Laboratories that run PCR need a single-use 96-well plate for 0.2 mL samples that can be divided. Many runs fill only part of a plate. Users want to take off just the columns they need, by hand and at any column, and still see which way round a loose piece lies. The plate is filled by multichannel pipette, closed, spun, cycled in a heated metal block and read by fluorescence from above, so the wells must send light up and keep it from their neighbours.

It must suit ware already in the laboratory:
- Wells lie 8 x 12 at 9 mm pitch, to ANSI/SLAS 4.
- Block pockets taper at 17 degrees included, are 5.6 to 6.4 mm across the mouth and at least 13 mm deep.
- Cap strips have plugs 5.6 mm across and 2 to 3 mm long.
- Flat sealing film peels at up to 12 N.

Plates are wiped with ethanol or bleach. The maker is a cleanroom plastics moulder, with money for one production mould and no labour for assembly or trimming.

| Item | Target or limit |
|---|---|
| Yearly volume | 2 million |
| Cost ex works | €0.40 at most |
| Empty mass | 20 g at most |
| Footprint | within 127.76 x 85.48 mm |
| Height | 23 mm at most |
| Well capacity | 0.2 mL working, closed; 0.25 mL or more to the brim |
| Thermal time constant, 0.1 mL sample | 7 s at most |
| Heated lid | 300 N over all wells, at 105 °C |
| Spin, wells supported | 4,000 x g |
| Hand force to divide | 60 N at most |
| Temperature | -20 °C storage; 121 °C autoclave, 20 minutes, once |

## Design

**What loads a plate that must also break**

Two needs pull against each other. The plate must stay whole while it is filled, carried, spun and peeled, yet come apart at any column in bare hands. The lid is the easier load: 300 N over 96 wells is 3.1 N each. Spinning is harder on whatever overhangs the supported wells, since at 4,000 x g each gram weighs 39 N. Film peeled at 12 N lifts the deck and tries to fold it.

**One piece or twelve**

Twelve loose strips in a frame would divide without any breaking. They need a second moulding and someone to load the frame, and I have one mould, no assembly labour and €0.40. So the plate is one piece with break lines between the columns.

A skirt down to the bench would make it stand firmly. At the full footprint, 426 mm of perimeter, 14.7 mm more depth and a 0.7 mm wall add 3.9 g. That takes a 17 g plate to 20.9 g, over the limit. I stop the skirt 5.3 mm below the deck's top, enough for fingers. The plate then measures 120.6 x 80.6 mm over the flared skirt.

The material must pass the autoclave, which rules out polystyrene. Polycarbonate would pass, but the plate's 18.9 cm³ would weigh 22.7 g at 1.2 g/cm³. Medical polypropylene brings it to 17 g and resists ethanol and bleach. I pigment it white, to reflect fluorescence upward and screen neighbouring wells.

**The well, from the pocket upward**

The pocket fixes the outside cone at 17 degrees. I make it 11 mm high and 6 mm across at its shoulder. In the widest pocket, 6.4 mm, the shoulder sinks 1.3 mm below the mouth and the tip reaches 12.3 mm, so the cone bears before the tip touches a 13 mm floor. A 12 mm cone would bottom first. In that pocket the skirt still clears the block by 2.4 mm.

The cone wall sets the thermal lag. A 0.1 mL sample holds 0.42 J/K and sits behind about 115 mm² of wall. At 0.28 mm and 0.2 W/mK the wall's resistance is 12 K/W, so the time constant is about 5 s before contact losses. A 0.45 mm wall would give 8 s and miss the target. I keep 0.45 mm for the neck, above the cone, where it costs little heat transfer. The floor is 0.35 mm thick and rounded at its edge, so the pipette can empty it.

The cap seat is 5.5 mm across at its top and narrows to 5.45 mm at 3.2 mm below the rim. A 5.6 mm plug therefore has a nominal 0.10 to 0.14 mm of interference, and a 3 mm plug ends above the step. A lead-in from 6 mm guides it. With 0.2 mL in the well the surface lies about 6 mm below the rim, clear of the longest plug. The whole bore holds 0.33 mL.

Film needs a continuous ring to bond to, and the deck is crossed by break lines. Each mouth therefore has a rim 7 mm across that stands 0.4 mm above the deck, with all the rims in one plane.

**Thirteen lines that hold, then crack**

The obvious break line is a groove that leaves a thin web. In polypropylene a thin web is a living hinge: it folds and holds on. I open the line right through instead, as a 0.2 mm slit under a shallow score, and carry the load on eight bridges, one in each row. Each bridge averages 0.8 mm wide and is 1.9 mm deep, over a sharp 60-degree notch cut from below.

At 30 MPa the eight bridges yield at 8 x 0.8 x 1.9² / 6 x 30 = 115 N mm. Fully plastic they carry 173 N mm, and I estimate cracking at about 190 N mm, still to be tested. The user folds the piece upward, which opens the notches. Three columns with their end rail, pushed 30 mm from the line, need about 6 N. A single strip needs about 22 N, and an end rail, with only 5 mm of lever, 38 N.

There are 13 lines, because the end rails come off too. A rail has no wells to support it in the centrifuge, so it hangs on its bridges. With 0.7 mm walls it weighs about 0.62 g, centred 4 mm from the line: 24 N at 4,000 x g, or just under 100 N mm. With the strips' 1 mm walls it would reach about 125 N mm and yield. The spin also presses the notches shut, so it does not start the crack.

The skirt must not bridge the lines. At eight lines a nick in each deck edge runs on down the skirt as an open seam. At the two rails and after every third strip a wide V notch parts the skirt and marks the blocks of 24 wells. Over each V notch a tie of 1 x 0.7 mm holds the deck's edge. After the fold it tears at about 0.7 mm² x 30 MPa = 21 N.

**Telling the ends apart**

The two corners beside column 12 are cut and the two beside column 1 are round. Each strip has a 1.3 mm hole at both ends, on its centre at row H and 2.2 mm off centre at row A, so a loose strip can still be read.

**Filling it through one gate**

One hot-runner injection mould at 2 million a year gives a finished plate with no sprue to trim. The gate sits at the centre in a 0.6 mm recess. Its stub ends 0.7 mm below the rim tops, clear of film and lid. A pad below keeps the wall thick there, and a small ninth bridge carries the gate across the middle line.

The slits block the melt, so the bridges have a second job: they are notched ribs that run along each row and feed melt from well to well. This is why they are deep and few. The walls then thin from the 1 mm deck to the 0.28 mm cones, in the direction of flow.

The mould parts at the skirt's lower edge. Everything draws straight: 0.5 degrees in the cap seats and necks, 1 degree on the ribs and 3 degrees on the skirt, where the notches need shut-offs. Ridges from both halves meet to form the slits. The plate shrinks onto 96 polished bore pins, and a stripper bearing on the rims and deck pushes it off evenly.

Nothing is bought in but resin and pigment, and nothing is joined. The order is: dose, inject, strip, cool flat, test every well for pinholes, bag.

**Check against the brief**

- Yearly volume: one shot makes one finished plate, which leaves 15.8 s a shot if the mould never stops all year; the cycle time is to be proved on the mould. If it is longer, the mould needs a second cavity.
- Cost: not costed. One piece, one mould, 17 g of polypropylene and no trimming serve it, but resin, machine time, well testing, bagging and the mould's share must be added up against €0.40 before release.
- Mass: met, 17 g.
- Footprint: met, 120.6 x 80.6 mm.
- Height: met, 20.4 mm.
- Array: 8 x 12 at 9 mm as drawn; shrinkage is to be measured at the corner wells, which I hold within a 0.35 mm position zone. ANSI/SLAS 4 also sets A1 at 14.38 and 11.24 mm from the plate's edges: missed, at 10.8 and 8.8 mm. Either the outline grows, with the rails' spin load worked out anew, or the buyer must agree to the pitch alone.
- Pockets: met over the whole range of mouths.
- Capacity: met, 0.33 mL to the brim, and 0.2 mL stays below the plug.
- Caps and film: the sizes fit; sealing is to be tested.
- Reading from above: to be tested for signal and for stray light between wells.
- Loose pieces: met; the off-centre hole marks the row A end of every strip.
- Time constant: to be tested; the wall alone gives about 5 s.
- Lid: to be tested hot. At the top of the bearing cone 3.1 N on 4.7 mm² is 0.7 MPa.
- Spin: to be tested; just under 100 N mm on the rail's line against 115 N mm at yield.
- Dividing: to be tested; 38 N at worst to fold. A bridge that fails to crack would need 1.5 mm² x 30 MPa, about 46 N, to pull apart.
- Temperature, ethanol and bleach: to be tested, with flatness after the autoclave and handling at -20 °C.

Five weak spots stay open: the buyer has yet to say whether laboratories can work by the rules they impose. Filled and held by one end, the plate droops by an estimated 5 mm, so it should be carried by its long sides or in a rack. Film must be peeled with the other hand holding the deck one strip behind: 12 N x 9 mm is 108 N mm, barely under yield. Caps pull out at up to 30 N each: 30 N x 4.5 mm is 135 N mm, past yield, so the strip they close must itself be held down. If users can't be relied on to hold the plate for film and caps, deeper bridges are not enough: at the 60 N limit for folding a rail they would yield at about 180 N mm, which 12 N of film reaches only 15 mm from the hand. Laboratories would then need a rack that holds every strip down. A single strip alone under the full 300 N of the lid would carry 37.5 N a well, 12 times its share in a whole plate, so other strips must stand beside it. Alone, its cones would bear 8 MPa, which must be compared with the resin's strength at 105 °C. And the smaller outline puts A1 nearer the edges than on a full-footprint plate, so equipment must locate this one by its wells, not by a corner.

design.py (build123d, millimetres) builds the pieces and their assembly, and ends with product, the parts list, where each made piece names the folder of its shop programs. Its other words: bodies: what moves as one, the first standing still; lifted: off the floor for this move; order: each copy with the way it comes from, and how far; show: about six seconds of the product at work; limbs: a latch, tab or flap that bends as part of its piece; carries: the load of its use; yearly: how many are made in a year; spec: the ratings, loads, sizes and flows of such a product; tolerances: datums, sizes and fits that matter, by piece.

FILE: design.py
from math import cos, radians, tan
from build123d import *

# Well array, ANSI/SLAS 4
PITCH = 9
COLUMNS, ROWS = 12, 8

# Deck and half skirt; z = 0 at the well tips
LENGTH, WIDTH = 120, 80
DECK_Z = 20
SKIRT_DEPTH = 5.3
SKIRT_DRAFT = 3  # more than the skirt needs, for the shut-offs in the notches
WALL = 1
RAIL_WALL = 0.7  # the end rails are light, to hang on their bridges in a centrifuge
CORNER_R = 4  # beside column 1
CORNER_CUT = 3.5  # beside column 12
CUT_R = 1.5
EDGE_R = 0.3

# Break lines between the strips and at the end rails
SCORE_W, SCORE_DEPTH = 0.5, 0.2
SLIT_W = 0.2  # a groove from below opens the score's floor between the bridges
GROOVE_ANGLE = 30
NICK_W, NICK_DEPTH = 1.4, 1.25  # runs on down the skirt as a seam, and parts it
NOTCH_W, SHELF_DEPTH = 3.5, 0.3  # a shelf over each notch ties the deck's edge
NOTCH_EVERY = 3  # strips

# Bridges: a rib along each row carries the melt over the lines and cracks at a sharp notch
BRIDGE_W, BRIDGE_H = 0.8, 1.9  # at the notch
CRACK_DEPTH, RIB_DRAFT = 0.6, 1

# Holes at the strip ends, slots on the centre lines
HOLE_D, HOLE_Y = 1.3, 37.5
HOLE_SHIFT = 2.2  # off the strip's centre, at row A
SLOT_L, SLOT_W, SLOT_R = 6, 1.4, 0.4
SLOT_X, SLOT_Y = 5 * PITCH, 3 * PITCH
PIN_DRAFT = 3

# Gate recess
DIMPLE_R, DIMPLE_DEPTH = 2, 0.6
GATE_D = 1.2
GATE_STUB = 0.3  # where the hot tip breaks off
PAD_D, PAD_H = 4, 0.6  # keeps the wall under the recess; the groove halves it
GATE_BRIDGE_W, GATE_BRIDGE_H = 1.4, 0.7  # under the pip, notched like the others

# Well outside: a standard 0.2 mL tube, for the pockets of a cycler block
RIM_D, RIM_H = 7, 0.4
RIM_EASE = 0.1
COLLAR_D, ROOT_EASE = 6.5, 0.25
SHOULDER_D, CONE_H, CONE_ANGLE = 6, 11, 17  # the cone bears before the tip bottoms
TIP_R = 1.1
WELL_DRAFT = 0.5

# Well inside: the seat takes the plug of a 0.2 mL 8-cap strip, 5.6 across and 2 to 3 long
MOUTH_D, LEAD_IN = 6, 0.5
SEAT_D, SEAT_DEPTH = 5.5, 3.2
NECK_D, STEP_H = 5.2, 0.3
CONE_WALL, FLOOR = 0.28, 0.35

TOP_Z = DECK_Z + RIM_H
UNDER_Z = DECK_Z - WALL
SKIRT_Z = DECK_Z - SKIRT_DEPTH
SLIT_Z = DECK_Z - SCORE_DEPTH
CRACK_Z = SLIT_Z - BRIDGE_H
RIB_Z = CRACK_Z - CRACK_DEPTH
GATE_Z = DECK_Z - DIMPLE_DEPTH
SEAT_Z = TOP_Z - SEAT_DEPTH
FLARE = SKIRT_DEPTH * tan(radians(SKIRT_DRAFT))
LINES_X = [(i - COLUMNS / 2) * PITCH for i in range(COLUMNS + 1)]
NOTCHES_X = LINES_X[::NOTCH_EVERY]
SEAMS_X = [x for x in LINES_X if x not in NOTCHES_X]
WELLS = GridLocations(PITCH, PITCH, COLUMNS, ROWS).locations
DRAFT_SLOPE = tan(radians(WELL_DRAFT))
GROOVE_SLOPE = tan(radians(GROOVE_ANGLE))
CRACK = [(0, 0), (-WALL * GROOVE_SLOPE, -WALL), (WALL * GROOVE_SLOPE, -WALL)]
CONE_SLOPE = tan(radians(CONE_ANGLE / 2))
TIP_D = SHOULDER_D - 2 * CONE_H * CONE_SLOPE


def skirt_block(inset=0):
    """The drafted outline of deck and skirt, or of the hollow inside them."""
    with BuildPart() as block:
        with BuildSketch(Plane.XY.offset(DECK_Z - inset)) as outline:
            Rectangle(LENGTH, WIDTH)
            chamfer(outline.vertices().group_by(Axis.X)[0], CORNER_CUT)
            fillet(outline.vertices().group_by(Axis.X)[-1], CORNER_R)
            fillet(outline.vertices().filter_by(lambda v: v.X < 0), CUT_R)
            if inset:
                offset(amount=-inset)
        extrude(amount=inset - SKIRT_DEPTH, taper=-SKIRT_DRAFT)
        fillet(block.edges().group_by(Axis.Z)[-1], EDGE_R)
    return block.part


def solid_deck():
    """The deck with all that shows from above, before it is hollowed."""
    with BuildPart() as deck:
        add(skirt_block())
        # Scores
        with BuildSketch(Plane.XZ):
            with Locations([(x, DECK_Z) for x in LINES_X]):
                Polygon((-SCORE_W / 2, 0), (-SLIT_W / 2, -SCORE_DEPTH), (SLIT_W / 2, -SCORE_DEPTH),
                        (SCORE_W / 2, 0), align=None)
        extrude(amount=WIDTH / 2, both=True, mode=Mode.SUBTRACT)
        # Shelves over the notches
        with BuildSketch(Plane.XY.offset(DECK_Z)):
            with Locations([(x, side * WIDTH / 2) for x in NOTCHES_X for side in (-1, 1)]):
                Rectangle(NICK_W, 2 * NICK_DEPTH)
        extrude(amount=-SHELF_DEPTH, taper=PIN_DRAFT, mode=Mode.SUBTRACT)
        # Nicks and skirt seams
        for side in (-1, 1):
            with BuildSketch(Plane.XY.offset(DECK_Z)):
                with Locations([(x, side * WIDTH / 2) for x in SEAMS_X]):
                    Polygon((-NICK_W, NICK_DEPTH), (0, -NICK_DEPTH), (NICK_W, NICK_DEPTH),
                            align=None, rotation=90 - 90 * side)
            extrude(amount=DECK_Z, dir=(0, side * FLARE, -SKIRT_DEPTH), mode=Mode.SUBTRACT)
        # Holes and slots
        with BuildSketch(Plane.XY.offset(DECK_Z)):
            with Locations((0, HOLE_Y), (-HOLE_SHIFT, -HOLE_Y)):
                with GridLocations(PITCH, 0, COLUMNS, 1):
                    Circle(HOLE_D / 2)
            with GridLocations(2 * SLOT_X, 0, 2, 1):
                RectangleRounded(SLOT_L, SLOT_W, SLOT_R)
            with GridLocations(0, 2 * SLOT_Y, 1, 2):
                RectangleRounded(SLOT_W, SLOT_L, SLOT_R)
        extrude(amount=-WALL, taper=PIN_DRAFT, mode=Mode.SUBTRACT)
        # Gate recess and the stub of the gate
        with Locations((0, 0, GATE_Z + DIMPLE_R)):
            Sphere(DIMPLE_R, mode=Mode.SUBTRACT)
        with Locations((0, 0, GATE_Z)):
            Cylinder(GATE_D / 2, 2 * GATE_STUB)
    return deck.part


def underside():
    """The hollow under the deck: it runs up into the scores, but round the bridges."""
    rails, strips = skirt_block(RAIL_WALL), skirt_block(WALL)
    with BuildPart() as hollow:
        # Deeper under the end rails than under the strips
        add(rails)
        Box(COLUMNS * PITCH + SCORE_W, 2 * WIDTH, 2 * TOP_Z, mode=Mode.SUBTRACT)
        add(strips)
        # Pad under the gate
        with BuildSketch(Plane.XY.offset(UNDER_Z)):
            Circle(PAD_D / 2)
        extrude(amount=-PAD_H, taper=GROOVE_ANGLE, mode=Mode.SUBTRACT)
        # Grooves under the scores
        with BuildSketch(Plane.XZ):
            with Locations([(x, SLIT_Z) for x in LINES_X]):
                Trapezoid(SLIT_W + 2 * BRIDGE_H * GROOVE_SLOPE, BRIDGE_H, 90 - GROOVE_ANGLE,
                          align=(Align.CENTER, Align.MAX))
        extrude(amount=WIDTH / 2 - WALL, both=True)
        # Ribs along the rows, and the gate's bridge
        with BuildSketch(Plane.XY.offset(SLIT_Z)):
            with GridLocations(0, PITCH, 1, ROWS):
                Rectangle(LENGTH, BRIDGE_W + BRIDGE_H * tan(radians(RIB_DRAFT)))
        extrude(amount=RIB_Z - SLIT_Z, taper=RIB_DRAFT, mode=Mode.SUBTRACT)
        with BuildSketch(Plane.XY.offset(SLIT_Z)):
            Rectangle(PAD_D / 2, GATE_BRIDGE_W)
        extrude(amount=UNDER_Z - PAD_H - SLIT_Z, taper=RIB_DRAFT, mode=Mode.SUBTRACT)
        # Notches that start the cracks
        with BuildSketch(Plane.XZ):
            with Locations([(x, CRACK_Z) for x in LINES_X]):
                Polygon(*CRACK, align=None)
        extrude(amount=WIDTH / 2 - WALL, both=True)
        with BuildSketch(Plane.XZ):
            with Locations((0, GATE_Z - GATE_BRIDGE_H)):
                Polygon(*CRACK, align=None)
        extrude(amount=PAD_D / 2, both=True)
    return hollow.part


def well_outside():
    """Rim, collar, neck, cone and tip of one well, solid."""
    collar_z = SEAT_Z - STEP_H
    neck_z = collar_z - STEP_H
    tip = (TIP_D / 2, 0)
    root = (COLLAR_D / 2 + (UNDER_Z - collar_z) * DRAFT_SLOPE, UNDER_Z)
    lip = (RIM_D / 2, TOP_Z)
    with BuildPart() as well:
        with BuildSketch(Plane.XZ) as section:
            Polygon((0, 0), tip, (SHOULDER_D / 2, CONE_H),
                    (SHOULDER_D / 2 + (neck_z - CONE_H) * DRAFT_SLOPE, neck_z), (COLLAR_D / 2, collar_z),
                    root, (RIM_D / 2 + (TOP_Z - UNDER_Z) * tan(radians(PIN_DRAFT)), UNDER_Z),
                    lip, (0, TOP_Z), align=None)
            fillet(section.vertices().sort_by_distance(tip)[0], TIP_R)
            chamfer(section.vertices().sort_by_distance(root)[0], ROOT_EASE)
            chamfer(section.vertices().sort_by_distance(lip)[0], RIM_EASE)
        revolve(axis=Axis.Z)
    return well.part


def well_bore():
    """Lead-in, cap seat, step, neck, cone and floor of one well."""
    neck_z = SEAT_Z - STEP_H
    foot_r = TIP_D / 2 - CONE_WALL / cos(radians(CONE_ANGLE / 2))  # the inner cone's radius at z = 0
    cone_z = (NECK_D / 2 - neck_z * DRAFT_SLOPE - foot_r) / (CONE_SLOPE - DRAFT_SLOPE)
    with BuildPart() as bore:
        with BuildSketch(Plane.XZ) as section:
            Polygon((0, FLOOR), (foot_r + FLOOR * CONE_SLOPE, FLOOR),
                    (foot_r + cone_z * CONE_SLOPE, cone_z), (NECK_D / 2, neck_z),
                    (SEAT_D / 2 - (SEAT_DEPTH - LEAD_IN) * DRAFT_SLOPE, SEAT_Z),
                    (SEAT_D / 2, TOP_Z - LEAD_IN), (MOUTH_D / 2, TOP_Z), (0, TOP_Z), align=None)
            fillet(section.vertices().group_by(Axis.Y)[0].sort_by(Axis.X)[-1], TIP_R - CONE_WALL)
        revolve(axis=Axis.Z)
    return bore.part


def make_plate():
    deck, hollow = solid_deck(), underside()
    outside, bore = well_outside(), well_bore()
    with BuildPart() as plate:
        add(deck)
        add(hollow, mode=Mode.SUBTRACT)
        # V notches mark the blocks of 24 wells
        with BuildSketch(Plane.XZ.offset(WIDTH / 2), Plane.XZ.offset(-WIDTH / 2)):
            with Locations([(x, 0) for x in NOTCHES_X]):
                Polygon((-NOTCH_W / 2, SKIRT_Z), (NOTCH_W / 2, SKIRT_Z),
                        (SLIT_W / 2, UNDER_Z), (-SLIT_W / 2, UNDER_Z), align=None)
        extrude(amount=2 * WALL, both=True, mode=Mode.SUBTRACT)
        # Wells
        with Locations(WELLS):
            add(outside)
            add(bore, mode=Mode.SUBTRACT)
    return plate.part


if __name__ == "__main__":
    plate = make_plate()
    assembly = Compound(children=[
        Location((0, 0, 0)) * plate,  # Plate-1
    ])

FOLD_X = NOTCHES_X[-2]  # between columns 3 and 4
RAIL_X = LINES_X[0]
FOLD = 100  # upward, until the rims all but meet; this opens the notches and cracks the bridges
BACK = -18  # downward, until the wells all but meet
A1_X, A1_Y = (COLUMNS - 1) * PITCH / 2, -(ROWS - 1) * PITCH / 2
CORNERS = [(A1_X, A1_Y), (-A1_X, A1_Y), (A1_X, -A1_Y), (-A1_X, -A1_Y)]
ON_RIM = [A1_X + (MOUTH_D + RIM_D) / 4, A1_Y, TOP_Z]
ON_SEATS = [[x + SEAT_D / 2, y, TOP_Z - 2 * LEAD_IN] for x, y in CORNERS]
ON_SHOULDERS = [[x + SHOULDER_D / 2, y, CONE_H + 1] for x, y in CORNERS]
ON_SKIRT = [PITCH / 2, -WIDTH / 2, DECK_Z - SKIRT_DEPTH / 2]

product = {
    "name": "96-well semi-skirted PCR plate, 0.2 mL",
    "yearly": 2000000,
    "pieces": {"Plate": {"folder": "plate", "material": "PP medical", "finish": "white plastic"}},
    "bodies": {"plate": ["Plate-1"]},
    # Each of the 13 lines has the same 8 bridges, which yield from 115 N mm and crack at about 190.
    "limbs": [
        {"name": "rail", "of": "Plate-1", "box": [[-LENGTH, -WIDTH, -1], [RAIL_X, WIDTH, TOP_Z + 1]],
         "at": [RAIL_X, 0, SLIT_Z], "axis": [0, 1, 0], "range": [BACK, FOLD], "lifted": True},
        {"name": "section", "of": "Plate-1", "box": [[FOLD_X, -WIDTH, -1], [LENGTH, WIDTH, TOP_Z + 1]],
         "at": [FOLD_X, 0, SLIT_Z], "axis": [0, -1, 0], "range": [BACK, FOLD], "lifted": True},
    ],
    "order": [{"put": ["Plate-1"]}],
    "show": [{"move": {"section": FOLD}, "seconds": 3.5}, {"move": {"rail": FOLD}, "seconds": 2.5}],
    "carries": [{"on": ["Plate-1"], "newtons": 300}],  # the heated lid, over all 96 rims with the cones in the block
    "tolerances": {"Plate": {
        "datums": [ON_RIM, ON_SEATS[0], ON_SEATS[1]],
        "features": [*[{"at": at, "size": [-0.04, 0.04]} for at in ON_SEATS],
                     *[{"at": at, "size": [-0.05, 0.05], "position": 0.35} for at in ON_SHOULDERS]]}},
    "spec": {
        "size": [LENGTH + 2 * FLARE, WIDTH + 2 * FLARE, TOP_Z],
        "grams": 17,
        "mates": [["Plate-1", "pitch 9"], ["Plate-1", "tube 0.2"]],
        "wetted": ["Plate-1"],
        "meets": ["water", "ethanol", "bleach", "autoclave"],
        "range_c": [-20, 121],
        "rcf": 4000,  # in a carrier that bears the wells; the end rails hang on their bridges
        "acts": [
            {"act": "lift", "mate": "bench", "from": 0, "to": 30, "grip": "Plate-1", "at": ON_SKIRT,
             "by": ["weight"], "curve": [[0, 0], [1, 0.17], [30, 0.17]], "source": "worked"},
            {"act": "fold a section to break it off", "joint": "section", "from": 0, "to": FOLD,
             "grip": "Plate-1", "at": [LENGTH / 2 - 3, 0, DECK_Z], "hold": "Plate-1",
             "by": ["the notched bridges yielding and cracking"],
             "curve": [[0, 0], [5, 3.8], [12, 6.3], [25, 6.3], [45, 1], [FOLD, 0.1]], "source": "worked"},
            {"act": "fold an end rail to break it off", "joint": "rail", "from": 0, "to": FOLD,
             "grip": "Plate-1", "at": [-LENGTH / 2 + 1, 0, DECK_Z], "hold": "Plate-1",
             "by": ["the notched bridges yielding and cracking"],
             "curve": [[0, 0], [5, 23], [12, 38], [25, 38], [45, 6], [FOLD, 0.6]], "source": "worked"},
            {"act": "tear the folded part away", "mate": "broken-off section", "from": 0, "to": WIDTH,
             "grip": "Plate-1", "at": [LENGTH / 2 - 3, A1_Y, DECK_Z], "hold": "Plate-1",
             "by": ["the two edge ties and the skins of the cracked bridges, parting one by one"],
             "curve": [[0, 0], [1, 22], [3, 1], [PITCH, 7], [WIDTH - PITCH, 7], [WIDTH - 3, 1], [WIDTH - 1, 22],
                       [WIDTH, 0]], "source": "worked"},
            {"act": "plate in nest", "mate": "tube 0.2 hole", "from": 0, "to": CONE_H, "grip": "Plate-1",
             "at": ON_SKIRT, "hold": "cycler block", "by": ["cones centring in the block's pockets"],
             "curve": [[0, 0], [CONE_H - 1, 0.2], [CONE_H, 4]], "source": "estimated from usual values"},
            # Each cap: 0.1 of interference gives 2.4 MPa on 2 mm of seat, at a friction of 0.25
            {"act": "strip cap", "mate": "0.2 mL 8-cap strip", "from": 0, "to": 2.5, "grip": "Plate-1",
             "at": ON_RIM, "hold": "rack", "by": ["the cap's plug stretching the seat"],
             "curve": [[0, 0], [LEAD_IN, 2], [1, 12], [2.4, 21], [2.5, 30]], "source": "worked"},
            {"act": "heated lid clamp", "mate": "heated lid", "from": 0, "to": 0.3, "grip": "Plate-1",
             "at": ON_RIM, "hold": "cycler block", "by": ["cones bearing in the block's pockets"],
             "curve": [[0, 0], [0.1, 50], [0.3, 300]], "source": "estimated from usual values"},
            {"act": "lift from the block", "mate": "tube 0.2 hole", "from": CONE_H, "to": 0, "grip": "Plate-1",
             "at": ON_SKIRT, "hold": "cycler block", "by": ["cones clinging in the block's pockets"],
             "curve": [[CONE_H, 0], [CONE_H - 0.2, 6], [CONE_H - 1, 0.17], [0, 0.17]],
             "source": "estimated from usual values"},
            # The other hand holds the deck down in its rack, one strip behind the film's edge
            {"act": "seal peel", "mate": "sealing film", "from": 0, "to": LENGTH, "grip": "Plate-1",
             "at": ON_RIM, "hold": "Plate-1", "by": ["adhesive"],
             "curve": [[0, 0], [PITCH, 12], [LENGTH - PITCH, 10], [LENGTH, 0]],
             "source": "estimated from usual values"},
        ],
    },
}
